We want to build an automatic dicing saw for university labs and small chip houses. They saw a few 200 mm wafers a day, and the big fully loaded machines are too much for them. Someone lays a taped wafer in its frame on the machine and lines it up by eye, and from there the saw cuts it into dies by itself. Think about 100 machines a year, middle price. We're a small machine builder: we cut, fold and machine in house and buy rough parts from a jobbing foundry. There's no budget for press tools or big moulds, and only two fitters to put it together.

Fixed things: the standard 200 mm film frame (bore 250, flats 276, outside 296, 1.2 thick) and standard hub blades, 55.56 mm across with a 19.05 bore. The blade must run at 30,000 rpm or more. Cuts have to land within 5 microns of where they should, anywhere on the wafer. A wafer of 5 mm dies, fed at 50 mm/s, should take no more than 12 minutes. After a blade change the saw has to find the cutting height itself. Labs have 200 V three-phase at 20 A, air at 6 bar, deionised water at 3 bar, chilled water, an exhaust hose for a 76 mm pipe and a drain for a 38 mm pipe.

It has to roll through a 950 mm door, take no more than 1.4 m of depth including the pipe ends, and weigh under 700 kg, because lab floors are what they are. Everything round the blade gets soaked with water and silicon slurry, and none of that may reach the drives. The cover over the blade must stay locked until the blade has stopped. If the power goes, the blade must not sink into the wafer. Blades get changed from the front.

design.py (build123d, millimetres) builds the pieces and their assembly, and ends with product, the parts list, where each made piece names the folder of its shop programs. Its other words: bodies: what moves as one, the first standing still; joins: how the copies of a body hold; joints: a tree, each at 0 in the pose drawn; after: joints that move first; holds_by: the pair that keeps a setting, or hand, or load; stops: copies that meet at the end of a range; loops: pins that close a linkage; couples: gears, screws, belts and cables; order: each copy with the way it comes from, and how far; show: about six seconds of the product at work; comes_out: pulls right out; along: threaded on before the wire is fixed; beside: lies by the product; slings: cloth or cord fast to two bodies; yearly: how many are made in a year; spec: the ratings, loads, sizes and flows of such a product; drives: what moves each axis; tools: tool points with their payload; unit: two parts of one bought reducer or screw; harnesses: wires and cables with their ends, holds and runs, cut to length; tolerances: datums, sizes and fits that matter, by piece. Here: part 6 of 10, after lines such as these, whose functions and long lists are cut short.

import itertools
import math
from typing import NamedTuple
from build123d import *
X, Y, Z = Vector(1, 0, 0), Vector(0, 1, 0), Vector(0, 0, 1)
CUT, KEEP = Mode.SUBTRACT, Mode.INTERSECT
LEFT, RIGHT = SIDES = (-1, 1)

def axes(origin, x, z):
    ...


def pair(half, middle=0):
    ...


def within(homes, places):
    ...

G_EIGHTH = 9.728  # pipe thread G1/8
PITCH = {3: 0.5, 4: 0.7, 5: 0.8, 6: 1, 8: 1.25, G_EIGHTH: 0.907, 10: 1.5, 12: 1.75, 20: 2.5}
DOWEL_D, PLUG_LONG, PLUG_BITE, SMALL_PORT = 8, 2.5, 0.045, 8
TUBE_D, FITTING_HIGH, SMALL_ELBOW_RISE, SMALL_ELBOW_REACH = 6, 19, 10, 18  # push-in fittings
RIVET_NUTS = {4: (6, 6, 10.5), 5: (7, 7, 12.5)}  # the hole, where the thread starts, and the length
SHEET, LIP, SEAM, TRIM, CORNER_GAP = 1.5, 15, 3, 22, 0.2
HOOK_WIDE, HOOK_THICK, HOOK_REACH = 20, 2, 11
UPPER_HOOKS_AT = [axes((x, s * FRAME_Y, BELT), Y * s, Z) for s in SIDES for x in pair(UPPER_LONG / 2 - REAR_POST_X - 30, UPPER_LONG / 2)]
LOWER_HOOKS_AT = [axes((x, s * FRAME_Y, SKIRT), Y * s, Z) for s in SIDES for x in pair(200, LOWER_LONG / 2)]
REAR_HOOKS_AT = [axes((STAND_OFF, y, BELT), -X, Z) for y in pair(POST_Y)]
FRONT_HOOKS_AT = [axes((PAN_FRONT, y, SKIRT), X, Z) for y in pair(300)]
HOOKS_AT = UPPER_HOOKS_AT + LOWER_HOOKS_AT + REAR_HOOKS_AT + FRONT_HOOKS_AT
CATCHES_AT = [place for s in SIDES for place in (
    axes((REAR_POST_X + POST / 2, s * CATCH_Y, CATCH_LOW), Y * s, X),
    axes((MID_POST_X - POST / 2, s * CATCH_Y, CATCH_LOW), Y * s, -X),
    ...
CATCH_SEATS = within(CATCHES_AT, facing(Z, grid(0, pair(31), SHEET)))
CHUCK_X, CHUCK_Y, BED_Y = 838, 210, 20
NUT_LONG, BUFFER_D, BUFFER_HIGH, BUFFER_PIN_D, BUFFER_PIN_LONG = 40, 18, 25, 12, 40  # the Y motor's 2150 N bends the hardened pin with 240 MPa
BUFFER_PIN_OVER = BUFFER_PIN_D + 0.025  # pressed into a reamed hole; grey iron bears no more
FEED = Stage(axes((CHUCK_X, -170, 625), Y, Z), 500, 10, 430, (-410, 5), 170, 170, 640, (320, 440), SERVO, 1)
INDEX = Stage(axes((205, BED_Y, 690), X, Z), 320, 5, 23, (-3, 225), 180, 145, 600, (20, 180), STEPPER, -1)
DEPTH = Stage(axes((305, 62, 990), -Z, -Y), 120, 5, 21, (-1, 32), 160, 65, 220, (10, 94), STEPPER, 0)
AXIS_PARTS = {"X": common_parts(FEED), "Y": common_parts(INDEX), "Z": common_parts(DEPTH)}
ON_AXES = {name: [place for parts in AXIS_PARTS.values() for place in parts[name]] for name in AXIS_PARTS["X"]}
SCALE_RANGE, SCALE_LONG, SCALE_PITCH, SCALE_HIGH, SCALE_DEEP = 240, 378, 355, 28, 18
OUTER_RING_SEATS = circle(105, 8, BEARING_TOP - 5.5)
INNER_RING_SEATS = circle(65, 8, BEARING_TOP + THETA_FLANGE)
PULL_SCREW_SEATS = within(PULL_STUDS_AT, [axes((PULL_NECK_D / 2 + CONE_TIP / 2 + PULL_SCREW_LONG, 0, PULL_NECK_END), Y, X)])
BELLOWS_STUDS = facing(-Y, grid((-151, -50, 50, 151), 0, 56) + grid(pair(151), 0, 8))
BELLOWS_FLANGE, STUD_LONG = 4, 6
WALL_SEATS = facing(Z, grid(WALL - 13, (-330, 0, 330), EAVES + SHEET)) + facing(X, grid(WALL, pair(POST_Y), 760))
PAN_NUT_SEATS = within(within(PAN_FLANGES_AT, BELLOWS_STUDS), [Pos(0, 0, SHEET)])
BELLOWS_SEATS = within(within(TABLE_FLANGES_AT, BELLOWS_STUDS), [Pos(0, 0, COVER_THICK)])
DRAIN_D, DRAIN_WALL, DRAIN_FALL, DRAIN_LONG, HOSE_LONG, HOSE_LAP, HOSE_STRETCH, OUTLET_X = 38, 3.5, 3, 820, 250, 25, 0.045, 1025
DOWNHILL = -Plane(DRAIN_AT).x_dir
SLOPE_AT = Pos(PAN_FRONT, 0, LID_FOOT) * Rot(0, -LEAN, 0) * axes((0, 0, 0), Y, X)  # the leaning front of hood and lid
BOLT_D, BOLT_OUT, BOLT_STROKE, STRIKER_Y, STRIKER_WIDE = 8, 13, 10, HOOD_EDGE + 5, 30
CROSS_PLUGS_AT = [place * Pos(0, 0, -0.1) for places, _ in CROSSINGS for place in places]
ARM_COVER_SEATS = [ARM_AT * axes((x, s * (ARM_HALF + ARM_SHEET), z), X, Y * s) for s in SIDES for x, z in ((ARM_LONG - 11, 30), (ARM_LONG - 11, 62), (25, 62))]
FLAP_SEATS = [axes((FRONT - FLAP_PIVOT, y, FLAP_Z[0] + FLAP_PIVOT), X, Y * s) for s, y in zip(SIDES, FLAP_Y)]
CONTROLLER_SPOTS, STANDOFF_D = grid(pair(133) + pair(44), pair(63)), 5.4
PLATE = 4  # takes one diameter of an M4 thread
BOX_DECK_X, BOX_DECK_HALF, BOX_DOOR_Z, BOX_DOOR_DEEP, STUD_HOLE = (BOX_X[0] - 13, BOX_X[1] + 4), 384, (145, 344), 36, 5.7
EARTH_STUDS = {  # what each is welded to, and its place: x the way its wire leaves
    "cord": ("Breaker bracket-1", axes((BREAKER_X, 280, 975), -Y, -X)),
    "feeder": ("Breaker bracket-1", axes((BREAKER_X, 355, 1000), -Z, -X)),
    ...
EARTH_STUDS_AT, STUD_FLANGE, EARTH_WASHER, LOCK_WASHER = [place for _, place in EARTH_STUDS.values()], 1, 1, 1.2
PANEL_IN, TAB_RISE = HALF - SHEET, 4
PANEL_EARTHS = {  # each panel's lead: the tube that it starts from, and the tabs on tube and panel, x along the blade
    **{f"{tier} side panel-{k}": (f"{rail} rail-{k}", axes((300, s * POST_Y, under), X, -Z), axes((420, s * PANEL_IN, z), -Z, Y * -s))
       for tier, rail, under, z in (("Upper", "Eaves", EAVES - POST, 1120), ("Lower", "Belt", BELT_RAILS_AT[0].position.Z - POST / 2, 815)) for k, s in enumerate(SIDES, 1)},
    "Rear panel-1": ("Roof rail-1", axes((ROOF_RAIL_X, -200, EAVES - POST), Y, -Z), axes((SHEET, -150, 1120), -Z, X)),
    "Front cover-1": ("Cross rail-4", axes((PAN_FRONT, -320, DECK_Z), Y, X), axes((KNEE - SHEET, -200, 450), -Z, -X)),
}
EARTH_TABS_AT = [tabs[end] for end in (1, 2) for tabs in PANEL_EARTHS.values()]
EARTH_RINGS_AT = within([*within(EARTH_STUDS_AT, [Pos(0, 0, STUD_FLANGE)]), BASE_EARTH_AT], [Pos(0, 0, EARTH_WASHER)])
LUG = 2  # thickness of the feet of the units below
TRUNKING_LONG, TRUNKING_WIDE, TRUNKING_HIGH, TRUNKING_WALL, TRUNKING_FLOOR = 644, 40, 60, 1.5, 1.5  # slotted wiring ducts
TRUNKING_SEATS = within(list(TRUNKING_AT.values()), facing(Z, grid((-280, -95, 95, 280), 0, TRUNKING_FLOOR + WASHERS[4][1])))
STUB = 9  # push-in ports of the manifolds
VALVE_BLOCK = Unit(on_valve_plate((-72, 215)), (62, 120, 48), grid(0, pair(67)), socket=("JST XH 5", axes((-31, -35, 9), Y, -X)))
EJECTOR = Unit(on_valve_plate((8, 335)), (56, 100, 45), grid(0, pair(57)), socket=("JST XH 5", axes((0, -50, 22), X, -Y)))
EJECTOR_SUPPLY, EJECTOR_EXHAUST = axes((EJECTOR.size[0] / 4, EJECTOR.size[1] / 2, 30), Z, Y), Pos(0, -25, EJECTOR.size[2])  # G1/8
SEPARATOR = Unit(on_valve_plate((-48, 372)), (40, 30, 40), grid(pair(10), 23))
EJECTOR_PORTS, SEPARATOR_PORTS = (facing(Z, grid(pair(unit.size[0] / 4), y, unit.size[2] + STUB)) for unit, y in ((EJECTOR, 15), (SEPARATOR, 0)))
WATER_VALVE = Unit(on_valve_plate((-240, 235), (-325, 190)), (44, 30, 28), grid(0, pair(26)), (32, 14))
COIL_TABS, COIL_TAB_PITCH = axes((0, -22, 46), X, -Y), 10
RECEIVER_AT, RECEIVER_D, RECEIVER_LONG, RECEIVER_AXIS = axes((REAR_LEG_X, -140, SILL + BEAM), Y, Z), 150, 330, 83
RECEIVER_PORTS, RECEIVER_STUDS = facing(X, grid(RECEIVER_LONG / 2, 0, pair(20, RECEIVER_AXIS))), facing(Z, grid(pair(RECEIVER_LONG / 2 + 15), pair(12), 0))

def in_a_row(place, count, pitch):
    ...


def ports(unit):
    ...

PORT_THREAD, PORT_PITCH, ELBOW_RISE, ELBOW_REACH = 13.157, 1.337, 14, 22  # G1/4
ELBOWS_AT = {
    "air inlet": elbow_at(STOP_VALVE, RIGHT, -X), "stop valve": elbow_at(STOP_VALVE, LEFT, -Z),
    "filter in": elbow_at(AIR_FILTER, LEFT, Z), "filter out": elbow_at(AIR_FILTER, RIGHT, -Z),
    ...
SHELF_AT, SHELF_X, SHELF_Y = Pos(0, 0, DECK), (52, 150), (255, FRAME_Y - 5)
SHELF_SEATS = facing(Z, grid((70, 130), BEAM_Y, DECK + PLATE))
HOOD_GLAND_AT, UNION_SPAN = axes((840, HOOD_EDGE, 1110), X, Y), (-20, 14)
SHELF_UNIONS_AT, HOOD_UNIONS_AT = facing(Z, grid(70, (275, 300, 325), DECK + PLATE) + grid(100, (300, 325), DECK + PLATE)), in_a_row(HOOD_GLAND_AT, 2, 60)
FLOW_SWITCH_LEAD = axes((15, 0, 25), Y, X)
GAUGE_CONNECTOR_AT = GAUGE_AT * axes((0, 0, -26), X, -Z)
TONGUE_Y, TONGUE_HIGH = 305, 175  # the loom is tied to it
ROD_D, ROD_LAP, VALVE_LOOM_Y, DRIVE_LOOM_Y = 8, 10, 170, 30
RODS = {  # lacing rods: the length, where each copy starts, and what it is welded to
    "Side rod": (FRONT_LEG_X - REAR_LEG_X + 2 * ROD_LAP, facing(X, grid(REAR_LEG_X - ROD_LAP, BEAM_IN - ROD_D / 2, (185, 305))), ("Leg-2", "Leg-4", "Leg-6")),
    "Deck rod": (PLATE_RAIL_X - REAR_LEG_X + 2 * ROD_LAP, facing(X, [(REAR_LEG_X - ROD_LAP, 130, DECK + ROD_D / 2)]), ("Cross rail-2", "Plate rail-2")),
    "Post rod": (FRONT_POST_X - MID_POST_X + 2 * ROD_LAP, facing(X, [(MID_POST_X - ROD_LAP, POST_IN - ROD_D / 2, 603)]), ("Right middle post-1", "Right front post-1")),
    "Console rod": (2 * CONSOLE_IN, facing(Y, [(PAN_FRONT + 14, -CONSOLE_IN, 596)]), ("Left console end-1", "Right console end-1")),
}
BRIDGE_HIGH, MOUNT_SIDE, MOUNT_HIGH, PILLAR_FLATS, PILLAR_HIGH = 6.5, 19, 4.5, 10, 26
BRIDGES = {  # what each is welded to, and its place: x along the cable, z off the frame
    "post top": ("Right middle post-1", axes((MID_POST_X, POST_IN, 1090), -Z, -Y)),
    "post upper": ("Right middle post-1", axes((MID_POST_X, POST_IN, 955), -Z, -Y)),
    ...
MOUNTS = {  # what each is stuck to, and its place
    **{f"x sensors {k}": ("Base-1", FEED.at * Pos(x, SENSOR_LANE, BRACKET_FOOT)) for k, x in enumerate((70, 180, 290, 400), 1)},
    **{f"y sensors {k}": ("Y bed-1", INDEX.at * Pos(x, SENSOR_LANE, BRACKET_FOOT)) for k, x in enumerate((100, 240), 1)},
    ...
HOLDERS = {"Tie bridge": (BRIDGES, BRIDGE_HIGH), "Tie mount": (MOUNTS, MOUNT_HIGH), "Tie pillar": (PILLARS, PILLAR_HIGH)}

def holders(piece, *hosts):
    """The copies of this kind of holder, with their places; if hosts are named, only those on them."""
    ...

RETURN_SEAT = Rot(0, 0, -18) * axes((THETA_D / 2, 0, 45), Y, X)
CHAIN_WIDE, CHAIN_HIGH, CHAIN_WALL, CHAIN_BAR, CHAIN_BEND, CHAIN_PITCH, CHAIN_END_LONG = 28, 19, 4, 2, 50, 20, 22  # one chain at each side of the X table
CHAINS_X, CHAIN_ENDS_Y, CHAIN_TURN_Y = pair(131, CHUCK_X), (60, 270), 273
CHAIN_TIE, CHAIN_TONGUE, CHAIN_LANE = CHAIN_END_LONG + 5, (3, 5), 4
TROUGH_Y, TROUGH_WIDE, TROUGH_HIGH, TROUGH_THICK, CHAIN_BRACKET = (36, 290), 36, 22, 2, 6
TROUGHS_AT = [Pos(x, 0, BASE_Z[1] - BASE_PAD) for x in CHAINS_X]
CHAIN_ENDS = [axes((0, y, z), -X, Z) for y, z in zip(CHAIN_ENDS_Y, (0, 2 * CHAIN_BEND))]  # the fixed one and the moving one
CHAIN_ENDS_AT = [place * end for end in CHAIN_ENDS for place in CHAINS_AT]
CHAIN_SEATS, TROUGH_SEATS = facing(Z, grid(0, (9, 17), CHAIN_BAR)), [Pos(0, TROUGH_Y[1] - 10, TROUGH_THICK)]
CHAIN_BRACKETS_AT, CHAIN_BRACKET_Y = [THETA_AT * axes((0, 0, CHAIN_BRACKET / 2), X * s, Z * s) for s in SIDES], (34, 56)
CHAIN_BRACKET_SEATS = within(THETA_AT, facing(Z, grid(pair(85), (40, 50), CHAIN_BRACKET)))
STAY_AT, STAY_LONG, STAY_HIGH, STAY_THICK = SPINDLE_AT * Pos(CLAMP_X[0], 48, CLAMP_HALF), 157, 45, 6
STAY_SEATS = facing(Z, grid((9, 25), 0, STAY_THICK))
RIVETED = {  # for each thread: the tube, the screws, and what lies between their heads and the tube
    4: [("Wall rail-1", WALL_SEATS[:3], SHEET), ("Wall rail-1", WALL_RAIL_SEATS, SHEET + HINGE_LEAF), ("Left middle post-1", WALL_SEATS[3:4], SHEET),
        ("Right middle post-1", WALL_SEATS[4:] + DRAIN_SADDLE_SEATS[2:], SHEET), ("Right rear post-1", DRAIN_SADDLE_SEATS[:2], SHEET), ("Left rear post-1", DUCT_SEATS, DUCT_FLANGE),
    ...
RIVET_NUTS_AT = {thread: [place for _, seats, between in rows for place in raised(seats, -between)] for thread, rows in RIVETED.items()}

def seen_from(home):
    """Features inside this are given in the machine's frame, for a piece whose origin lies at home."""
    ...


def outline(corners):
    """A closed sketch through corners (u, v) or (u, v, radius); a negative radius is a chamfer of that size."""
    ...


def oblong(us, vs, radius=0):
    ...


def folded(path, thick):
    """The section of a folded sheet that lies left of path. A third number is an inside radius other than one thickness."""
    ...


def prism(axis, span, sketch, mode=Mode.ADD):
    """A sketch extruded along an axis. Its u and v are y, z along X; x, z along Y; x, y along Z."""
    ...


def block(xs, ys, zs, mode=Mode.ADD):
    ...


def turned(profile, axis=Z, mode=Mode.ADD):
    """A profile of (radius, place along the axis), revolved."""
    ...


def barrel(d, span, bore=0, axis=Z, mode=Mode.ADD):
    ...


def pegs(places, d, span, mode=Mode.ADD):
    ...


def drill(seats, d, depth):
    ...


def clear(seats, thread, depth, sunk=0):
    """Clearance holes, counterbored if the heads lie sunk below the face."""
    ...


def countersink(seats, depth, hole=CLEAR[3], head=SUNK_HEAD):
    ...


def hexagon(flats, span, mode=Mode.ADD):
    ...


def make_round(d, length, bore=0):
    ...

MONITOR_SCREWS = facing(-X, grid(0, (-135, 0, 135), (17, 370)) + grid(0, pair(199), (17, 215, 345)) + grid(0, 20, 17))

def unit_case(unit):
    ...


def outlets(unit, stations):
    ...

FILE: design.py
def make_vacuum_ejector():
    with BuildPart() as ejector:
        unit_case(EJECTOR)
        with Locations(*EJECTOR_PORTS):
            barrel(12, (-STUB, 0), TUBE_D)
        drill([EJECTOR_SUPPLY, EJECTOR_EXHAUST], G_EIGHTH, SMALL_PORT)
    return ejector.part


def make_water_separator():
    wide, high, deep = SEPARATOR.size
    with BuildPart() as separator:
        unit_case(SEPARATOR)
        with Locations(*SEPARATOR_PORTS):
            barrel(12, (-STUB, 0), TUBE_D)
        with Locations(axes((0, -high / 2, deep / 2 + 1), X, -Y)):  # bowl and drain cock
            turned([(0, 0), (17, 0), (17, 58, 10), (4, 58), (4, 68), (0, 68)])
    return separator.part


def make_air_receiver():
    r, half = RECEIVER_D / 2, RECEIVER_LONG / 2
    with BuildPart() as receiver:
        prism(Z, (0, LUG), oblong(pair(half + 25), pair(20), 4))
        with GridLocations(half, 1, 2, 1):
            block(pair(10), pair(20), (LUG, RECEIVER_AXIS - r + 4))
        with Locations((0, 0, RECEIVER_AXIS)):
            turned([(0, -half), (r, -half, 40), (r, half, 40), (0, half)], X)
        drill(RECEIVER_PORTS, G_EIGHTH, SMALL_PORT)
        pegs(RECEIVER_STUDS, STUD_HOLE, (0, LUG), CUT)
    return receiver.part


ELBOW_MOUTH = axes((ELBOW_REACH, 0, ELBOW_RISE), Y, X)


def make_push_in_elbow():
    with BuildPart() as elbow:
        turned([(0, -7), (PORT_THREAD / 2, -7), (PORT_THREAD / 2, 0), (7.5, 0), (7.5, ELBOW_RISE + 7.5, 3), (0, ELBOW_RISE + 7.5)])
        hexagon(17, (0, 5))
        pegs([ELBOW_MOUTH], 14, (-ELBOW_REACH, 0))
        drill([ELBOW_MOUTH], 8, ELBOW_REACH)
        barrel(6, (-7, ELBOW_RISE), mode=CUT)
    return elbow.part


def make_port_plug():
    with BuildPart() as plug:
        turned([(0, -STUB), (TUBE_D / 2, -STUB, -0.5), (TUBE_D / 2, 1), (4, 1), (4, 8, 1), (0, 8)])
    return plug.part


PORT_PLUGS_AT = [VALVE_BLOCK.places[0] * outlets(VALVE_BLOCK, 4)[k] for k in (0, 1, 3, 7)]


def make_hose_shelf():
    with BuildPart() as shelf:
        prism(Z, (0, PLATE), oblong((SHELF_X[0], SHELF_X[1] - 2 * PLATE), SHELF_Y, 5))
        prism(Y, pair(25, TONGUE_Y), folded([(SHELF_X[1] - 2 * PLATE, 0), (SHELF_X[1], 0), (SHELF_X[1], TONGUE_HIGH)], PLATE))
        for s in SIDES:
            prism(X, pair(PLATE, SHELF_X[1]), outline([(TONGUE_Y + s * 25, 30), (TONGUE_Y + s * 25, TONGUE_HIGH), (TONGUE_Y + s * 10, TONGUE_HIGH)]), CUT)
        with seen_from(SHELF_AT):
            clear(SHELF_SEATS, 5, PLATE)
            drill(SHELF_UNIONS_AT, 12.5, PLATE)
    return shelf.part


def make_bulkhead_union():
    with BuildPart() as union:
        barrel(12, UNION_SPAN)
        hexagon(16, (0, 5))
        Hole(6 / 2)
    return union.part


def make_flow_switch():
    r = TUBE_D / 2
    with BuildPart() as switch:
        turned([(r - 1, -15), (r, -15, -0.4), (r, 0), (6, 0), (6, 5), (10, 5, -1), (10, 45, -1), (6, 45), (6, 60, 1), (r, 60), (r, 45), (r - 1, 45)])
        with Locations(FLOW_SWITCH_LEAD):  # the reed contact's case
            block(pair(4), pair(15), (-7, 0))
    return switch.part


def make_water_valve():
    with BuildPart() as valve:
        unit_case(WATER_VALVE)
        deep = WATER_VALVE.size[2]
        turned([(0, deep), (19, deep), (19, deep + 36, 3), (6, deep + 36), (6, deep + 41), (0, deep + 41)])
        with Locations(COIL_TABS):
            block(pair(10), pair(6), (-8, 0))
        with Locations(*in_a_row(COIL_TABS, 2, COIL_TAB_PITCH)):  # tabs 6.3
            block(pair(0.4), pair(3.15), (0, 8))
    return valve.part


# ---------------------------------------------------------------- Cable ways

def make_loom_stay():
    with BuildPart() as stay:
        prism(Y, pair(10), folded([(-STAY_LONG, STAY_HIGH), (-STAY_LONG, 0), (34, 0)], STAY_THICK))
        clear(STAY_SEATS, 4, STAY_THICK)
    return stay.part


def chain_band(inset):
    """The side view of an energy chain, less this much at top and bottom."""
    low, high, bend = inset, 2 * CHAIN_BEND + CHAIN_HIGH - inset, CHAIN_BEND - CHAIN_HIGH / 2 + inset
    apex = CHAIN_TURN_Y + (high - low) / 2
    return folded([(CHAIN_ENDS_Y[0], low), (apex, low, bend), (apex, high, bend), (CHAIN_ENDS_Y[1], high)], CHAIN_HIGH - 2 * inset)


def make_energy_chain(moving):
    """Its links are drawn as two parts, each with its end bracket: the run that lies in the trough, and the loop that follows the table"""
    outer, inner = pair(CHAIN_WIDE / 2), pair(CHAIN_WIDE / 2 - CHAIN_WALL)
    with BuildPart() as chain:
        prism(X, outer, chain_band(0))
        prism(X, inner, chain_band(CHAIN_BAR), CUT)
        turn = [Pos(0, CHAIN_TURN_Y, CHAIN_BEND + CHAIN_HIGH / 2) * Rot(-math.degrees((k + 0.5) * CHAIN_PITCH / CHAIN_BEND), 0, 0) * Pos(0, 0, CHAIN_BEND) for k in range(8)]
        with Locations(*turn, *(Pos(0, y, CHAIN_HIGH / 2) for y in range(CHAIN_ENDS_Y[0] + CHAIN_PITCH // 2, CHAIN_TURN_Y - CHAIN_PITCH // 2, CHAIN_PITCH))):
            block(inner, pair(5), pair(CHAIN_HIGH), CUT)  # between the cross bars
        with Locations(CHAIN_ENDS[moving]):
            block(outer, (0, CHAIN_END_LONG + CHAIN_BAR), (0, CHAIN_HIGH))
            block(inner, (0, CHAIN_END_LONG), (CHAIN_BAR, CHAIN_HIGH), CUT)
            block(inner, (0, CHAIN_TIE), (CHAIN_TONGUE[1], CHAIN_HIGH), CUT)
            with GridLocations(2 * CHAIN_LANE, 1, 2, 1):  # tongues for the ties
                block(pair(2), (CHAIN_END_LONG, CHAIN_TIE + 4), CHAIN_TONGUE)
            countersink(CHAIN_SEATS, CHAIN_BAR)
        split(bisect_by=Plane.XY.offset(CHAIN_HIGH + 0.1 * moving), keep=Keep.TOP if moving else Keep.BOTTOM)
    return chain.part


def make_chain_trough():
    half = TROUGH_WIDE / 2
    with BuildPart() as trough:
        prism(Y, TROUGH_Y, folded([(-half, TROUGH_HIGH), (-half, 0), (half, 0), (half, TROUGH_HIGH)], TROUGH_THICK))
        countersink(TROUGH_SEATS, TROUGH_THICK)
        with seen_from(TROUGHS_AT[0]):
            clear(within(CHAIN_ENDS_AT[0], CHAIN_SEATS), 3, CHAIN_BAR + TROUGH_THICK)
    return trough.part


def make_chain_bracket():
    with BuildPart() as bracket:
        prism(Z, pair(CHAIN_BRACKET / 2), oblong((79, CHAINS_X[1] - CHUCK_X + CHAIN_WIDE / 2), CHAIN_BRACKET_Y, 3))
        with seen_from(CHAIN_BRACKETS_AT[1]):
            clear(CHAIN_BRACKET_SEATS, 4, CHAIN_BRACKET)
            drill(within(CHAIN_ENDS_AT[3], CHAIN_SEATS), 3, CHAIN_BAR + CHAIN_BRACKET)
    return bracket.part


def make_earth_tab():
    with BuildPart() as tab:
        prism(Y, pair(3.15), folded([(-12, 0), (-2, 0), (-2, TAB_RISE - 0.4), (8, TAB_RISE - 0.4)], 0.8))
    return tab.part


def make_tie_bridge():
    top = BRIDGE_HIGH - SHEET
    with BuildPart() as bridge:
        prism(Y, pair(4), folded([(-20, 0), (-10, 0), (-10, top), (10, top), (10, 0), (20, 0)], SHEET))
    return bridge.part


def make_lacing_rod(name):
    return make_round(ROD_D, RODS[name][0])


def make_tie_mount():
    with BuildPart() as mount:
        prism(Z, (0, 1.5), oblong(pair(MOUNT_SIDE / 2), pair(MOUNT_SIDE / 2), 2))
        block(pair(4.5), pair(3), (1.5, MOUNT_HIGH))
        block(pair(2.5), pair(3), (1.5, MOUNT_HIGH - 1.2), CUT)  # for the tie
    return mount.part


def make_tie_pillar():
    with BuildPart() as pillar:
        hexagon(PILLAR_FLATS, (0, PILLAR_HIGH))
        barrel(5, (-8, 0))
        for z in 10, PILLAR_HIGH - 4:  # slots for the tie
            block(pair(PILLAR_FLATS), pair(3), pair(1.5, z), CUT)
    return pillar.part


def make_cable_gland(thread, bore):
    with BuildPart() as gland:
        turned([(0, -8), (thread / 2, -8), (thread / 2, 0), (thread / 2 + 1.5, 0), (thread / 2 + 1.5, 20, 4), (0, 20)])
        hexagon(thread + 4, (0, 5))
        Hole(bore / 2)
    return gland.part


# ---------------------------------------------------------------- Parts list

CREAM, CHARCOAL = "#d9d9cb paint", "#232427 paint"
FRAME_STEEL, PANEL_STEEL, HOOD_STEEL = ("mild steel S235", CREAM), ("steel DC01", CREAM), ("stainless steel 304", "#2f353c paint")
BLACK_IRON, BLACK_STEEL = ("cast iron GJL-300", "#17171b paint"), ("steel C45", "blackened steel")
STAINLESS, HARD_STAINLESS = ("stainless steel 304", "stainless steel"), ("stainless steel 420", "ground steel")
ALUMINIUM, BLACK_ALUMINIUM = ("aluminium 6061-T6", "aluminium"), ("aluminium 6061-T6", "#19191c anodised")
BRONZE, ZINC_STEEL, DARK_STEEL = ("bronze CuSn12", "bronze"), ("mild steel S235", "zinc steel"), ("mild steel S235", CHARCOAL)
GREY_PVC, SMOKED_ACRYLIC, CIRCUIT_BOARD = ("PVC", "#666d77 plastic"), ("acrylic", "clear #3b2c0a"), ("FR4", "green plastic")

CASTOR = "low machine castor, swivel, plate 90 x 90, nylon wheel 65 x 40, 250 kg"
JACK_FOOT = "jacking foot 100, M20, with wing nut"
FIXED_SUPPORT = "flanged support unit for a 12 mm screw end, paired angular bearings and lock nut"
FREE_SUPPORT = "block support unit for a 10 mm screw end, floating bearing"
X_MOTOR = "200 W AC servo motor with encoder, 60 square, plain shaft, 0.64 N m, 3000 rpm"
Y_MOTOR = "NEMA stepper motor 23, 56 x 76, shaft 8, 1.9 N m"
Z_MOTOR = "NEMA stepper motor 23, 56 x 56, shaft 8, 1.2 N m, with 24 V spring brake of 1 N m"
THETA_MOTOR = "frameless torque motor 85 x 23, 200 V, 2.3 N m"
THETA_ENCODER = "hollow ring encoder 80 x 30 x 8, absolute, 21 bit, 5 V"
THETA_BEARING = "crossed roller bearing, bolted, 55 x 120 x 15"
SPINDLE_MOTOR = "built-in high-frequency synchronous motor 56 x 50, 200 V 800 W, 40000 rpm"
WAY_COVER = "bellows way cover 332 x 69, 20 folds, 80 to 700 long, tapped flanges"
LID_HINGE = "torque hinge 65 long, stainless, 4 N m"
STOP_BUTTON = "emergency stop button 22 mm, low 40 mm head, twist release, 2 NC"
FLOW_METER = "water flow meter 0.2 to 2 l/min with needle valve, knob and low-flow contact"
VACUUM_GAUGE = "flanged panel gauge 50, vacuum -1 to 0 bar, G1/8"
AIR_GAUGE = "back-entry pressure gauge 50, 0 to 10 bar, G1/8"
FAN = "cabinet fan 120 square, 25 deep, 24 V 4 W, 135 m3/h"
TOWER = "signal tower 27, three tiers on a pole, 24 V 3 W"
MONITOR = "17 inch monochrome video monitor, 100 to 240 V 45 W"
WIRING_DUCT = f"slotted wiring duct {TRUNKING_WIDE} x {TRUNKING_HIGH}, cut to {TRUNKING_LONG}"
SENSOR = "flat inductive sensor 30 x 20 x 10, slotted, 5 mm, PNP 24 V 10 mA, with lead; for home, on the alternate frequency"
SCALE = f"linear scale slim, measures {SCALE_RANGE}, 0.1 micron, 5 V 0.5 W"
BRUSH = "screw-in brush holder M10 x 1, reach 70, with a sprung twin carbon 7 in two insulated halves, 1.5 N"

RETURN_BRUSH = "screw-in brush holder M10 x 1, reach 41, insulated, with sprung carbon 7, 1.5 N"
LID_LOCK = "solenoid guard lock, bolt 8 x 10 stroke, spring to lock, with bolt contact and manual release, 24 V 6 W"
ENERGY_CHAIN = "energy chain 20 x 15 inside, radius 50, 19 links, with end brackets"
BUFFER, BUFFER_PIN = f"stop buffer {BUFFER_D} x {BUFFER_HIGH}, urethane on a steel sleeve", f"hardened oversize dowel pin {BUFFER_PIN_OVER:g} x {BUFFER_PIN_LONG}"
NUT_NIPPLE, SILENCER, ELBOW = "straight grease nipple M6", "sintered exhaust silencer G1/8", "compact swivel elbow, G1/8 to 6 mm tube, push-in"
SMALL_FITTING, FITTING = (f"compact straight fitting, {thread} to 6 mm tube, push-in" for thread in ("M5", "G1/8"))
SMALL_ELBOW = "compact swivel elbow, M5 to 6 mm tube, push-in"
ALONG = axes((0, 0, 0), Y, X)


def guide(stage):
    return f"profile rail and carriage 20, standard, {stage.rail_long} long, 17.8 kN"


def ball_screw(stage):
    return f"ball screw and nut 16 x {stage.lead}, thread {stage.thread} long"


def threads(seats, d, start, end, male=False, pitch=None, **more):
    return [{"male": male, "d": d, "pitch": pitch or PITCH[d], "from": spot(seat * Pos(0, 0, start)), "to": spot(seat * Pos(0, 0, end)), **more} for seat in seats]


def port_threads(unit):
    return threads(ports(unit), PORT_THREAD, 0, -10, pitch=PORT_PITCH)


def spot(place):
    return [round(value, 3) for value in place.position]


def flow(medium, bar, inlet, outlet, bore):
    return {"of": medium, "bar": bar, "in": spot(inlet), "out": spot(outlet), "bore": bore}


def made(folder, stock, tapped=None):
    return {"folder": folder, "material": stock[0], "finish": stock[1], **({"threads": tapped} if tapped else {})}


def bought(name, material, finish, grams, tapped=None, **more):
    return {"bought": name, "material": material, "finish": finish, "grams": grams, **({"threads": tapped} if tapped else {}), **more}


def stainless(name):
    """A standard part that water or mist reaches."""
    return {"bought": name, "material": STAINLESS[0], "finish": STAINLESS[1]}


def rivet_nut(thread, grams):
    hole, start, length = RIVET_NUTS[thread]
    return bought(f"blind rivet nut M{thread}, small countersunk head, knurled, {hole} x {length}", *STAINLESS, grams, threads([Pos()], thread, -start, -length))


FLANGE_THREADS = threads(BELLOWS_STUDS, 4, 0, -BELLOWS_FLANGE)
M5_STEM, G_EIGHTH_STEM = threads([Pos()], 5, 0, -4, male=True), threads([Pos()], G_EIGHTH, 0, -6, male=True)
GAUGE_STEM = threads([Pos()], G_EIGHTH, -22, -34, male=True)
SWITCH_THREAD, BRUSH_THREAD = (threads([Pos()], d, 0, -14, male=True, pitch=1) for d in (22, 10))
COPIES = {  # of the pieces that have more than one
    "Sill rail": 2, "Cross rail": 4, "Plate rail": 2, "Leg": 6, "Belt rail": 2, "Eaves rail": 2, "Outrigger": 2, "Castor plate": 4, "Jack boss": 4, "Base pad": 4,
    "Panel hook": 12, "Castor fork": 4, "Castor wheel": 4, "Castor screw": 16, "Foot pad": 4, "Foot nut": 4, "Panel catch": 16, "Catch screw": 32, "Isolator": 4, "Isolator bush": 4,
    "Base bolt": 4, "Y bed bolt": 6, "Column screw": 6, **{name: len(places) for name, places in ON_AXES.items()},
    **{f"{axis} {name}": count for axis in AXIS_PARTS for name, count in (("rail", 2), ("carriage", 4), ("motor screw", 4))},
    "Levelling plate screw": 3, "Theta housing screw": 4, "Theta bearing screw": 16, "Cover post": 4, "Table cover screw": 4, "Bellows pan flange": 2,
    "Bellows table flange": 2, "Bellows screw": 12, "Bellows stud": 12, "Bellows dome nut": 12, "Chuck base screw": 4, "Frame plate": 4, "Frame plate screw": 8,
    "Frame magnet": 8, "Cradle screw": 4, "Clamp screw": 4, "Nose screw": 4, "Tail screw": 4, "Guard cover screw": 3, "Nozzle block screw": 2,
    "Arm screw": 4, "Arm cover screw": 6, "Focus block screw": 4, "Focus cap screw": 4, "Lock plate screw": 3, "Microscope screw": 2, "Microscope cover screw": 2, "Pan rim": 2,
    "Pan coaming": 2, "Wall screw": 9, "Hose clip": 2, "Pipe saddle": 2, "Saddle screw": 4, "Duct screw": 2, "Wall rail screw": 6, "Hood screw": 11, "Flow meter": 2,
    "Flow meter knob": 2, "Small clinch nut": 9, "Blanking screw": 3, "Handle screw": 2, "Hinge wall leaf": 2, "Hinge lid leaf": 2, "Sealing washer": 21, "Cover washer": 4,
    "Hinge lid screw": 4, "Console screw": 4, "Weld stud": 14, "Plain washer": 14 + len(TRUNKING_SEATS), "Plain nut": 18, "Flap pivot": 2, "Switch ring nut": 4, "Guide bush": 4,
    "Standoff": len(CONTROLLER_SPOTS), "Recess screw": 6 + len(CONTROLLER_SPOTS), "Console top end": 2, "Clinch nut": 10, "Console top screw": 4, "Key board screw": 6, "Grey key": 35, "Blue key": 10,
    "Yellow key": 8, "Splash cover rib": 2, "Valve plate screw": 3, "Water valve": 2, "Unit screw": 42 + len(TRUNKING_SEATS), "Push-in elbow": 10, "Hose shelf screw": 2, "Bulkhead union": 7,
    "Bulkhead nut": 9, "Drive plate screw": 6, "Servo drive": 2, "Stepper driver": 2, "Breaker bracket screw": 2, "Small rivet nut": len(RIVET_NUTS_AT[4]), "Rivet nut": len(RIVET_NUTS_AT[5]),
    "Top cover boss": 4, "Top cover screw": 4, "Grommet": 3, "Upper side panel": 2, "Lower side panel": 2, "Flush pull": 4,
    "Fan screw": 4, "Monitor screw head": len(MONITOR_SCREWS), "Bed dowel": 2, "Column dowel": 2, "Scale screw": 4, "Scale bracket screw": 2, "Jacking screw": 3,
    "Gallery plug": 4, "Cross plug": len(CROSS_PLUGS_AT), "Jacket O-ring": 2, "Port O-ring": 3, "Spindle fitting": 4, "Nozzle plug": 2, "Guide screw": 6,
    "Lamp plate screw": 2, "Port plug": 4, "Stay screw": 6, "Side rod": 2,
    "Wiring duct cover": 2, "Interlock screw": 6, "Lid nut": 6,
    "Thrust O-ring": 2, "Cradle dowel": 2, "Pull stud": 3, "Pull screw": 3, "Small fitting": 2, "Air elbow": 2, "Silencer": 2,
    "Energy chain run": 2, "Energy chain loop": 2, "Chain trough": 2, "Chain bracket": 2, "Chain screw": 10,
    "Earth tab": len(EARTH_TABS_AT), "Earth stud": len(EARTH_STUDS), "Earth nut": len(EARTH_STUDS), "Earth washer": len(EARTH_STUDS) + 1, "Earth lock washer": len(EARTH_STUDS) + 1,
    **{piece: len(table) for piece, (table, _) in HOLDERS.items()},
}


def every(*names):
    return [f"{name}-{k + 1}" for name in names for k in range(COPIES.get(name, 1))]


def some(name, *numbers):
    return [f"{name}-{k}" for k in numbers]


def joined(how, copies, *to):
    """Joins the copies to those in to, in even shares."""
    return [[copy, to[k * len(to) // len(copies)], how] for k, copy in enumerate(copies)]


def shares(name, *counts):
    """The copies of a piece, dealt out in turn."""
    left = iter(every(name))
    return [list(itertools.islice(left, count)) for count in counts]


def of_axis(axis, *names):
    """One axis's share of these common parts."""
    return [copy for name in names for copy in dict(zip(AXIS_PARTS, shares(name, *(len(parts[name]) for parts in AXIS_PARTS.values()))))[axis]]


OUTER_RING_SCREWS, INNER_RING_SCREWS = shares("Theta bearing screw", len(OUTER_RING_SEATS), len(INNER_RING_SEATS))
DESK_NUTS, GUIDE_NUTS, FLAP_NUTS = shares("Clinch nut", 4, 4, 2)
GAUGE_NUTS, DISK_NUTS, HATCH_NUTS = shares("Small clinch nut", 3, 2, 4)
GUIDE_SCREWS, PIVOT_SCREWS = shares("Guide screw", 4, 2)
VALVE_SCREWS, DRIVE_SCREWS, BREAKER_SCREWS, CORD_SCREWS, TRUNKING_SCREWS = shares("Unit screw", 18, 16, 4, 4, len(TRUNKING_SEATS))
HOOD_SCREWS, GAUGE_SCREWS, WIPER_SCREWS = shares("Hood screw", 4, 3, 4)
_, ROOF_SCREWS = shares("Wall screw", len(WALL_SEATS), 4)
STAY_SCREWS, CHAIN_BRACKET_SCREWS = shares("Stay screw", 2, 4)
*GUARD_SCREWS, DETECTOR_SCREW = every("Guard cover screw")
*TAIL_FITTINGS, RECEIVER_FITTING = every("Spindle fitting")
SHOWER_FITTING, VACUUM_FITTING, BLOW_ELBOW, EJECTOR_ELBOW, SPINDLE_SILENCER, EJECTOR_SILENCER = every("Small fitting", "Air elbow", "Silencer")
ANGLE_SCREWS, HINGE_SCREWS = shares("Wall rail screw", 2, 4)
SHELF_NUTS, PARTITION_NUTS, METER_NUTS = shares("Bulkhead nut", 5, 2, 2)
CONSOLE_STUDS, DOOR_STUDS, TANK_STUDS, WALL_STUDS = shares("Weld stud", 4, 4, 4, 2)
RECESS_WASHERS, TRUNKING_WASHERS, DOOR_WASHERS, TANK_WASHERS, RESISTOR_WASHERS = shares("Plain washer", 4, len(TRUNKING_SEATS), 4, 4, 2)
RECESS_NUTS, FAN_NUTS, DOOR_NUTS, TANK_NUTS, RESISTOR_NUTS = shares("Plain nut", 4, 4, 4, 4, 2)
DISK_SCREWS, CONTROLLER_SCREWS, HATCH_SCREWS = shares("Recess screw", 2, len(CONTROLLER_SPOTS), 4)
FIXED_CHAIN_SCREWS, MOVING_CHAIN_SCREWS, TROUGH_SCREWS = shares("Chain screw", 4, 4, 2)
BLANKING_NUTS, SWITCH_NUTS = shares("Lid nut", 2, 4)
*BLANKING_SCREWS, STRIKER_SCREW = every("Blanking screw")
_, DESK_WASHERS, BLANKING_WASHERS, HANDLE_WASHERS, STRIKER_WASHERS = shares("Sealing washer", len(PAN_NUT_SEATS), 4, 2, 2, 1)
FRAME_TABS, PANEL_TABS = (dict(zip(PANEL_EARTHS, tabs)) for tabs in shares("Earth tab", len(PANEL_EARTHS), len(PANEL_EARTHS)))
RIVET_NUT_NAMES = {4: "Small rivet nut", 5: "Rivet nut"}


# ---------------------------------------------------------------- Order of assembly

def put(way, *names, travel=60, **more):
    """One step. A name is a piece, a group or a list of copies; way is where they come from, or their path outward."""
    copies = [copy for name in names for copy in (name if isinstance(name, list) else [name] if name[0] == "@" else every(name))]
    return {"put": copies, **({"path": [list(move) for move in way]} if isinstance(way, list) else {"from": [round(value, 6) for value in way], "travel": travel}), **more}


def fit(name, seats, aside=0):
    """Steps that put screws or nuts on their seats, one step for each way that they face; with aside, they first come in sideways."""
    ways = {}
    for k, seat in enumerate(seats, 1):
        ways.setdefault(tuple(tuple(round(value, 6) + 0 for value in way) for way in (Plane(seat).z_dir, Plane(seat).x_dir * aside)), []).append(f"{name}-{k}")
    return [put([Vector(way) * 20, sideways] if aside else way, copies) for (way, sideways), copies in ways.items()]


def fit_holders(*hosts):
    """Steps that put the tie mounts and pillars on these pieces."""
    ways = {}
    for copy, place in (holders("Tie mount", *hosts) | holders("Tie pillar", *hosts)).items():
        ways.setdefault(tuple(round(value, 6) + 0 for value in Plane(place).z_dir), []).append(copy)
    return [put(way, copies) for way, copies in ways.items()]


def group(name, *steps):
    return {"group": name, "steps": list(steps)}


def tilted_in(panel, hook, out, *fittings):
    """A panel gets its earth tab and fittings, is stood on its hooks, leaning out, and swung up to its catches."""
    turn = {"at": spot(hook * Pos(HOOK_REACH - HOOK_THICK, 0, 0)), "axis": list(Z.cross(out)), "angle": 8}
    name = panel.lower().replace("-", " ")
    return group(name, put(-out, [panel]), put(-out, [PANEL_TABS[panel]]), *fittings), put([Z * 9 + out, out * 200], f"@{name}", turn=turn)


def stage_steps(axis, stage, table, way_in, carriages_from):
    along, up = Plane(stage.at).x_dir, Plane(stage.at).z_dir
    return [
        put(up, f"{axis} rail", of_axis(axis, "Axis sensor")), put(up, of_axis(axis, "Rail screw", "Sensor screw")),
        *(put(along * carriages_from, some(f"{axis} carriage", *numbers)) for numbers in ((1, 2), (3, 4))[::carriages_from]),
        group(f"{axis} screw",
              put(along, f"{axis} ball screw", f"{axis} ball nut"), put(along, of_axis(axis, "Nut block"), travel=stage.thread + 20),
              put(-along, of_axis(axis, "Nut screw")), put(along, of_axis(axis, "Nut nipple")),
              put(along, of_axis(axis, "Free support", "Free support bearing")), put(along, of_axis(axis, "Circlip"))),
        group(f"{axis} drive",
              put(up, f"{axis} motor bracket"),
              put([along * -20, up * 70], of_axis(axis, "Fixed support", "Fixed support rings")), put([along * -24, up * 70], of_axis(axis, "Fixed support screw")),
              put(up, f"{axis} coupling"), put(along, f"@{axis} screw"),
              put(-along, f"{axis} motor case", f"{axis} motor shaft"), put(-along, f"{axis} motor screw")),
        put(way_in, f"@{axis} drive"), put(up, of_axis(axis, "Bracket screw", "Free support screw")),
        put(up, of_axis(axis, "Buffer pin")), put(up, of_axis(axis, "Buffer")),
        put(up, table), put(up, of_axis(axis, "Carriage screw", "Nut block screw"))]


SLOPE_OUT = Plane(SLOPE_AT).z_dir
# Set screws, the bellows' studs and the screws of spindle and axes go in with threadlocker, and those through the chamber's wall with sealant
ORDER = [
    # Frame
    put(Z, "Sill rail"), put(Z, "Leg"), put(Z, "Left deck rail", "Right deck rail"),
    put(Z, some("Cross rail", 1, 3), ["Plate rail-1"]), put(Z, some("Cross rail", 2, 4), ["Plate rail-2"]),
    put(-X, "Outrigger"), put(-Z, "Castor plate", "Jack boss"), put(Z, "Base pad"),
    put(Z, "Left rear post", "Right rear post", "Left middle post", "Right middle post", "Left front post", "Right front post"),
    put(Z, "Belt rail"), put(Z, "Eaves rail"), put(Z, "Wall rail", "Roof rail"),
    *fit("Panel hook", within(HOOKS_AT, [ALONG])),
    put(-Y, "Side rod", "Post rod"), put(Z, "Deck rod"), *(put(Plane(place).z_dir, [copy]) for copy, place in holders("Tie bridge").items()),
    group("left box side", put(Y, "Left drive box side"), put(Y, WALL_STUDS)), put(-Y, "@left box side", travel=90), put(Y, "Right drive box side", travel=90), put(-Z, "Drive box floor"),
    put(X, DOOR_STUDS), put(Z, TANK_STUDS),
    put(-Y, ["Earth stud-4"]), put(Z, ["Earth stud-5"]), *(put(Plane(place).z_dir, [FRAME_TABS[panel]]) for panel, (_, place, _) in PANEL_EARTHS.items()),
    *(step for thread, name in RIVET_NUT_NAMES.items() for step in fit(name, RIVET_NUTS_AT[thread])),
    put(-Z, "Castor fork", "Castor wheel"), put(-Z, "Castor screw"),
    put([Z * 15, X * -400], "Air receiver"), put(Z, TANK_WASHERS), put(Z, TANK_NUTS), put(Y, "Check valve", [RECEIVER_FITTING]),
    put(Y, "Braking resistor"), put(Y, RESISTOR_WASHERS), put(Y, RESISTOR_NUTS), *fit_holders("Left drive box side-1"),
    group("drive plate",
          put(X, "Drive plate"), put(X, "Spindle inverter", "Servo drive", "Stepper driver", "Power supply", "DIN rail"), put(X, DRIVE_SCREWS),
          put(X, "Lower wiring duct", "Upper wiring duct"), put(X, TRUNKING_WASHERS, travel=80), put(X, TRUNKING_SCREWS, travel=80),
          put(X, "Contactor", "Control breaker", "Terminal row", "Safety controller")),
    put([X * 4, Z * 400], "@drive plate"), put([X * 168, Z * 400], some("Drive plate screw", 1, 3, 5)), put([X * 80, Z * 60], some("Drive plate screw", 2, 4, 6)),
    put([X * 116, Z * 400], ["Wiring duct cover-1"]), put(X, ["Wiring duct cover-2"]),
    group("box roof", put(Z, "Drive box roof"), *fit_holders("Drive box roof-1")), put(Z, "@box roof"), put(Z, ROOF_SCREWS),
    # Base and axes
    put(Z, "Isolator"), put([Z * 5, X * 1100], "Base"), put(Z, "Isolator bush"), put(Z, "Base bolt", travel=70),
    put([Z * 5, X * -700], "Y bed"), put(Z, "Bed dowel"), put([Z * 60, X * -200], some("Y bed bolt", 1, 2)), put(Z, some("Y bed bolt", 3, 4, 5, 6)),
    *fit_holders("Base-1", "Y bed-1"),
    *stage_steps("X", FEED, "X table", Z, 1),
    put(Z, "Chain trough"), put(Z, TROUGH_SCREWS), put(Z, "Chain bracket"), put(Z, CHAIN_BRACKET_SCREWS),
    put(Z, "Energy chain run", "Energy chain loop"), put(Z, FIXED_CHAIN_SCREWS, MOVING_CHAIN_SCREWS),
    *stage_steps("Y", INDEX, "Y saddle", [Z * 120, X * -600], -1),
    *fit_holders("Y saddle-1"), put(-Y, "Scale housing", "Scale head"), put(-Y, "Scale bracket"), put(-Y, "Scale screw", "Scale bracket screw"),
    group("column",
          put(Z, "Column"), *fit_holders("Column-1"), *stage_steps("Z", DEPTH, "Z slide", -Y, -1), put(-Y, "Cradle dowel"), put(-Y, "Spindle cradle"), put(-Y, "Cradle screw")),
    put(Z, "@column", travel=500), put(Z, "Column dowel"), put([Z * 40, Y * -220], some("Column screw", 1, 3, 5)), put(Z, some("Column screw", 2, 4, 6)),
    # Wet chamber and chuck
    group("pan", put(Z, "Drain pan"), put(-X, "Chamber wall"), put(Z, ["Pan coaming-1"]), put(Z, ["Pan coaming-2"]), put(Z, "Pan rim"), put(-Z, "Drain elbow"),
          put(-X, "Drip gutter"), put(-X, GUIDE_NUTS), put(Z, "Float switch", "Drain strainer"), put(-Z, "Float switch nut"), *fit_holders("Chamber wall-1", "Drain pan-1")),
    put([Z * 1, X * 500], "@pan"), *fit("Wall screw", WALL_SEATS), put(X, some("Grommet", 2, 3)), put(X, "Splash plate"), put(X, "Guide bush"), put(X, GUIDE_SCREWS),
    group("theta rotor",
          put(Z, "Theta shaft"), put(-Z, "Theta bearing inner ring", "Theta bearing outer ring"), put(Z, INNER_RING_SCREWS),
          put(-Z, "Theta motor rotor"), put(-Z, "Theta encoder rotor"), put(-Z, "Union O-ring"), put(Z, "Neck O-ring")),
    group("theta unit",
          put(Z, "Theta housing"), put(Z, "Theta motor stator"), put(-Z, "Theta encoder stator"), put(-Z, "Levelling plate"), put(-Z, "Theta housing screw"),
          put(Z, "@theta rotor"), put(Z, OUTER_RING_SCREWS), put(-X, [VACUUM_FITTING]), put(Plane(RETURN_SEAT).z_dir, "Return brush holder", "Return brush")),
    put(Z, "@theta unit"), put(Z, "Jacking screw"), put(Z, "Levelling plate screw"), put(Z, "Cover post"),
    group("table cover",
          put(Z, "Table cover"), put(Z, "Cover collar"),
          put(-Y, "Left bellows", ["Bellows pan flange-1", "Bellows table flange-1"]), put(Y, "Right bellows", ["Bellows pan flange-2", "Bellows table flange-2"]),
          *fit("Bellows screw", BELLOWS_SEATS)),
    put(Z, "@table cover"), put(Z, "Cover washer"), put(Z, "Table cover screw"),
    *fit("Bellows stud", PAN_NUT_SEATS), *fit("Sealing washer", PAN_NUT_SEATS), *fit("Bellows dome nut", PAN_NUT_SEATS),
    put(Z, "Chuck base"), put(Z, "Chuck base screw"), put(Z, "Chuck pin", "Seat O-ring"),
    # Spindle
    group("stator", put(X, "Stator jacket"), put(-X, "Spindle motor stator"), put(-X, "Jacket pin"), put(X, ["Jacket O-ring-1"]), put(-X, ["Jacket O-ring-2"])),
    group("rotor", put(X, "Spindle shaft"), put(-X, "Spindle motor rotor")),
    group("thrust bearing", put(X, "Thrust bearing"), put(-X, ["Thrust O-ring-1"]), put(X, ["Thrust O-ring-2"])),
    group("spindle",
          put(X, "Spindle housing"), put(Y, "Key pin"), put(X, "Gallery plug"), *fit("Cross plug", CROSS_PLUGS_AT),
          put(X, "Journal bearing", travel=310), put(X, "@rotor", travel=370), put(X, "Thrust spacer"),
          put(X, "@thrust bearing"), put(-X, "@stator", travel=120), put(-X, "Port O-ring"), put(-X, "Tail cap"), put(-X, "Tail screw"),
          put(-X, "Brush holder", "Contact brush"), put(-X, "Spindle gland", [SPINDLE_SILENCER], TAIL_FITTINGS)),
    put(-X, "@spindle"), put(-Y, "Spindle clamp"), put(-Y, "Clamp screw"), put(Z, "Loom stay"), put(Z, STAY_SCREWS),
    put(X, "Wiper"), put(X, "Wiper plate"), put(X, WIPER_SCREWS),
    group("guard", put(X, "Blade guard"), put(-Z, "Shower nozzle"), put(Z, [SHOWER_FITTING])),
    put(X, "Nose cap"), put(X, "@guard"), put(X, "Nose screw"), put(X, "Blade mount"), put(X, "Mount screw"),
    put(X, "Hub blade"), put(X, "Blade nut"), put(Z, "Blade detector"), put(Z, [DETECTOR_SCREW]), put(X, "Guard cover"), put(X, GUARD_SCREWS),
    group("rear nozzle", put(Z, "Blade nozzle"), put(Y, ["Nozzle plug-1"])), group("front nozzle", put(Z, "Front blade nozzle"), put(Y, ["Nozzle plug-2"])),
    group("nozzles", put(X, "Nozzle block"), put(-Z, "@rear nozzle"), put(-Z, "@front nozzle"), put(-X, "Nozzle elbow")),
    put(-Y, "@nozzles", travel=80), put(-Y, "Nozzle block screw"),
    # Microscope
    group("arm cover", put(Z, "Arm cover"), put(-Y, "Arm cover side")),
    put(X, "Microscope arm"), put(X, "Arm screw"), put(X, "@arm cover"), *fit("Arm cover screw", ARM_COVER_SEATS),
    group("microscope",
          put(Z, "Focus block"), put(Z, "Focus slide"), put(Z, "Focus screw"), put(Z, "Focus cap"), put(Z, "Focus cap screw"),
          put(Z, "Focus knob"), put(-X, "Focus set screw"), put(X, "Grease nipple"), put(Y, "Oil hole screw"),
          put(-Y, "Microscope body"), put(-Y, "Microscope screw"), put(-Z, "Objective"), put(Z, [BLOW_ELBOW]), put(Z, "Camera"), *fit_holders("Microscope body-1"),
          put(X, "Beam splitter"), put(X, "Lamp plate"), put(X, "Lamp plate screw", "Microscope lamp"), put(X, "Microscope cover", travel=90), put(-Y, "Microscope cover screw")),
    put(Z, "@microscope"), put([Z * -32, X * 150], "Focus block screw"), put(X, "Lock plate"), put(X, "Lock plate screw"), put(X, "Focus lock"),
    group("chuck", put(Z, "Chuck body"), put(Z, "Porous plate"), put(Z, "Frame plate"), put(Z, "Frame plate screw"), put(Z, "Frame magnet"), put(-Z, "Pull stud")),
    put([Z * 31, X * 120, Z * 9, X * 30, Z * 400], "@chuck"), *(put([Plane(seat).z_dir * 70, Z * 45], [f"Pull screw-{k}"]) for k, seat in enumerate(PULL_SCREW_SEATS, 1)),
    # Drain, exhaust, valves and breaker
    group("drain hose", put(Y, "Drain hose"), put(DOWNHILL, ["Hose clip-1"]), put(-DOWNHILL, ["Hose clip-2"])),
    put([DOWNHILL * 30, Y * 120], "@drain hose"), put(DOWNHILL, "Drain pipe", travel=DRAIN_LONG),
    put(-Y, "Pipe saddle"), put(-Y, "Saddle screw"),
    group("duct", put(X, "Exhaust duct"), put(-X, "Duct flange")), put(-X, "@duct"), put(-X, "Duct screw"),
    put([Z * 1, Y * 3, X * -200], "Valve plate"), put(Z, some("Valve plate screw", 1, 2)), put([Y * 480, X * -200], ["Valve plate screw-3"]), *fit_holders("Valve plate-1"),
    group("ejector", put(-X, "Vacuum ejector"), put(Z, [EJECTOR_ELBOW]), put(-X, [EJECTOR_SILENCER])), put(-X, "@ejector"),
    put(-X, "Air stop valve", "Air filter", "Air regulator", "Valve block", "Water separator", "Water valve", "Pressure switch"), put(-X, VALVE_SCREWS),
    *(put([Plane(place).z_dir * 8, X * -120], [f"Push-in elbow-{k}"]) for k, place in enumerate(ELBOWS_AT.values(), 1)),
    put(-X, "Air gauge case", "Air gauge dial", "Air gauge glass"), put(-X, "Port plug"),
    group("hose shelf", put(Z, "Hose shelf"), put(Z, every("Bulkhead union")[:-2]), put(-Z, SHELF_NUTS), *fit_holders("Hose shelf-1")),
    put([Z * 30, Y * 200], "@hose shelf"), put(Z, "Hose shelf screw"), put(-Z, "Flow switch"),
    group("breaker bracket", put(-X, "Breaker bracket"), put(-X, some("Earth stud", 1, 2, 3))),
    put(-Y, "@breaker bracket"), put(-Y, "Breaker bracket screw"), put(-X, "Main breaker", "Line filter"), put(-X, BREAKER_SCREWS),
    *fit("Earth washer", EARTH_RINGS_AT), *fit("Earth lock washer", EARTH_RINGS_AT), *fit("Earth nut", EARTH_STUDS_AT), put(X, "Earth screw"),
    put(-X, "Cord clamp", "Feeder clamp"), put(-X, CORD_SCREWS),
    *fit("Panel catch", CATCHES_AT, aside=80), *fit("Catch screw", CATCH_SEATS, aside=80),
    # Console
    group("flap", put(X, "Flap"), put(Y, FLAP_NUTS[:1]), put(-Y, FLAP_NUTS[1:]), put(-X, "Flap window")),
    group("hatch", put(X, "Controller hatch"), put(X, "Standoff"), put(-X, "Controller board"), put(-X, CONTROLLER_SCREWS)),
    group("controls",
          put(X, "Control recess"), put(X, "Latch socket"), put(-X, DISK_NUTS, HATCH_NUTS),
          put(X, "Start button", "Lamp knob", "Key switch", "Disk drive", "Flap catch"), put(-X, some("Switch ring nut", 1, 2, 3)),
          put(X, DISK_SCREWS), put(X, "@hatch"), put(X, HATCH_SCREWS),
          put(X, "@flap"), *fit("Flap pivot", FLAP_SEATS), put(-Y, PIVOT_SCREWS[:1]), put(Y, PIVOT_SCREWS[1:]), *fit_holders("Control recess-1", "Disk drive-1")),
    group("console",
          put(X, "Console shell"), put(-X, CONSOLE_STUDS), put(-Y, "Left console end"), put(Y, "Console rod"), put(Y, "Right console end"),
          put([X * -22, Z * 300], "@controls"), put(-X, RECESS_WASHERS), put(-X, RECESS_NUTS)),
    put(X, "@console"), put(X, "Console screw"),
    group("keyboard",
          put(Z, "Key board"), put(Z, "Grey key", "Blue key", "Yellow key", "Red key", "Enter key"), put(Z, "Keyboard bezel"), put(-Z, "Key board screw")),
    group("console top",
          put(Z, "Console top"), put(-Y, ["Console top end-1"]), put(Y, ["Console top end-2"]), put(X, DESK_NUTS), put(Z, "@keyboard"),
          put(Z, "Stop legend ring"), put(Z, "Stop button body", "Stop button head"), put(-Z, ["Switch ring nut-4"])),
    put(Z, "@console top"), put(-X, DESK_WASHERS), put(-X, "Console top screw"), put(Z, "Pan seal"),
    group("splash cover", put(Z, "Splash cover"), put(-Z, "Splash cover rib")), put(Z, "@splash cover"),
    # Covers
    group("top cover",
          put(Z, "Top cover stiffener"), put(Z, "Left top cover", "Right top cover"), put(-Z, "Top cover boss", "Tower plate"), put(Z, ["Grommet-1"]),
          put(Z, "Tower pole", "Tower green tier", "Tower amber tier", "Tower red tier"), put(-Z, "Tower nut")),
    put(Z, "@top cover"), put([Z * -45, Y * -80], some("Top cover screw", 1, 3)), put([Z * -45, Y * 80], some("Top cover screw", 2, 4)),
    put(Z, "Monitor case", "Monitor bezel", "Monitor tube", "Monitor sockets", "Monitor screw head"),
    put(X, "Hood angle"), put(X, ANGLE_SCREWS),
    group("hood",
          put(Z, "Hood"), put(-Y, "Hood side"), put(Y, "Hood apron"), put([Z * -20, Y * 60], "Hood seal"), put(Y, "Hood partition"), put(-SLOPE_OUT, GAUGE_NUTS), put(-SLOPE_OUT, "Flow meter"),
          put(SLOPE_OUT, METER_NUTS), put(SLOPE_OUT, "Flow meter knob"),
          put(SLOPE_OUT, "Vacuum gauge case", "Vacuum gauge dial", "Vacuum gauge glass"), put(SLOPE_OUT, GAUGE_SCREWS),
          *fit("Gauge connector", [GAUGE_CONNECTOR_AT]), put(Y, every("Bulkhead union")[-2:], "Hood gland"), put(-Y, PARTITION_NUTS, "Hood gland nut"),
          put(-Y, "Lid switch", "Lid lock case", "Lid lock bolt"), put(Y, some("Interlock screw", 1, 2, 5, 6)), put(-Y, SWITCH_NUTS), *fit_holders("Hood partition-1")),
    put(Z, "@hood"), put(Z, HOOD_SCREWS),
    put(X, "Hinge wall leaf", "Hinge lid leaf"), put(X, HINGE_SCREWS),
    group("lid",
          put(Z, "Lid"), put(Y, "Lid side"), put(Z, BLANKING_SCREWS), put(-Z, BLANKING_WASHERS), put(-Z, BLANKING_NUTS),
          put(SLOPE_OUT, "Lid handle"), put(-SLOPE_OUT, HANDLE_WASHERS), put(-SLOPE_OUT, "Handle screw"),
          put(-Z, "Lid pad", "Lid bar"), put(-Z, "Lid striker"), put(-Z, "Lid magnet"), put(-Z, STRIKER_WASHERS), put(-Z, some("Interlock screw", 3, 4), [STRIKER_SCREW])),
    put(X, "@lid", aside={"Lid lock bolt-1": [0, -BOLT_STROKE, 0]}), put(Z, "Hinge lid screw"),
    *tilted_in("Rear panel-1", REAR_HOOKS_AT[0], -X, put(X, "Fan frame", "Fan rotor"), put(-X, "Fan guard"), put(-X, "Fan screw"), put(X, FAN_NUTS)),
    *tilted_in("Upper side panel-1", UPPER_HOOKS_AT[0], -Y), *tilted_in("Upper side panel-2", UPPER_HOOKS_AT[-1], Y),
    *tilted_in("Lower side panel-1", LOWER_HOOKS_AT[0], -Y), *tilted_in("Lower side panel-2", LOWER_HOOKS_AT[-1], Y),
    put(-Y, some("Flush pull", 1, 2)), put(Y, some("Flush pull", 3, 4)),
    put(X, "Drive box door"), put(X, DOOR_WASHERS), put(X, DOOR_NUTS),
    *tilted_in("Front cover-1", FRONT_HOOKS_AT[0], X),
    put(-Z, "Foot pad", "Foot nut"),
]

JOINS = [
    # Frame: tubes are MIG welded, studs shot on, tabs projection welded; the rivet nuts are set after painting
    *(join for k, side in ((1, "Left"), (2, "Right")) for join in (
        *joined("weld", [*some("Leg", k, k + 2, k + 4), *some("Cross rail", 1, 3), "Plate rail-1", *some("Castor plate", k, k + 2), *some("Panel hook", 2 * k + 3, 2 * k + 4)], f"Sill rail-{k}"),
        *joined("weld", [*some("Leg", k, k + 2, k + 4), *some("Cross rail", 2, 4), "Plate rail-2", *every(f"{side} rear post", f"{side} middle post", f"{side} front post")], f"{side} deck rail-1"),
        *joined("weld", [f"Belt rail-{k}", f"Eaves rail-{k}", f"Panel hook-{k + 8}"], f"{side} rear post-1"),
        *joined("weld", [f"Belt rail-{k}", f"Eaves rail-{k}", "Wall rail-1"], f"{side} middle post-1"),
        *joined("weld", some("Panel hook", 2 * k - 1, 2 * k), f"Belt rail-{k}"),
        ["Roof rail-1", f"Eaves rail-{k}", "weld"])),
    *([f"{piece}-{k}", host, how] for piece, table, how in (("Tie bridge", BRIDGES, "weld"), ("Earth stud", EARTH_STUDS, "weld"), ("Tie mount", MOUNTS, "glue"))
      for k, (host, _) in enumerate(table.values(), 1)),
    *([copy, host, "weld"] for piece, (_, _, hosts) in RODS.items() for copy in every(piece) for host in hosts),
    *joined("weld", every("Earth tab"), *(tube for tube, *_ in PANEL_EARTHS.values()), *PANEL_EARTHS),
    *joined("weld", every("Outrigger"), "Cross rail-1"),
    *joined("weld", every("Jack boss"), "Cross rail-3", "Cross rail-1"),
    *joined("weld", every("Base pad"), "Cross rail-2", "Cross rail-4"),
    *joined("weld", some("Panel hook", 11, 12), "Cross rail-3"),
    *(join for thread, name in RIVET_NUT_NAMES.items() for join in joined("crimp", every(name), *(tube for tube, seats, _ in RIVETED[thread] for _ in seats))),
    # Sheet work: seams are TIG welded
    *joined("weld", every("Chamber wall", "Pan rim", "Pan coaming", "Drain elbow"), "Drain pan-1"),
    *joined("weld", every("Hood side", "Hood partition"), "Hood-1"),
    ["Hood apron-1", "Hood side-1", "weld"],
    ["Drip gutter-1", "Chamber wall-1", "weld"],
    *([f"{side} drive box side-1", tube, "weld"] for k, side in ((1, "Left"), (2, "Right")) for tube in (f"Sill rail-{k}", f"{side} deck rail-1")),
    *joined("weld", every("Sill rail"), "Drive box floor-1"),
    *joined("weld", DOOR_STUDS, "Leg-5", "Leg-6"),
    *joined("weld", TANK_STUDS, "Cross rail-1"),
    *joined("weld", WALL_STUDS, "Left drive box side-1"),
    *joined("weld", every("Left console end", "Right console end") + CONSOLE_STUDS, "Console shell-1"),
    *joined("weld", every("Console top end"), "Console top-1"),
    ["Arm cover side-1", "Arm cover-1", "weld"],
    *joined("weld", [*some("Top cover boss", 1, 3), "Top cover stiffener-1"], "Left top cover-1"),
    *joined("weld", [*some("Top cover boss", 2, 4), "Top cover stiffener-1", "Tower plate-1"], "Right top cover-1"),
    # Clinch nuts and standoffs have no interference: the sheet flows into their grooves
    *joined("press", DESK_NUTS, "Console top-1"),
    *joined("press", GUIDE_NUTS, "Chamber wall-1"),
    *joined("press", FLAP_NUTS, "Flap-1"),
    *joined("press", GAUGE_NUTS, "Hood-1"),
    *joined("press", DISK_NUTS + HATCH_NUTS, "Control recess-1"),
    *joined("press", every("Standoff"), "Controller hatch-1"),
    ["Latch socket-1", "Control recess-1", "weld"],
    ["Flap catch-1", "Latch socket-1", "press"],
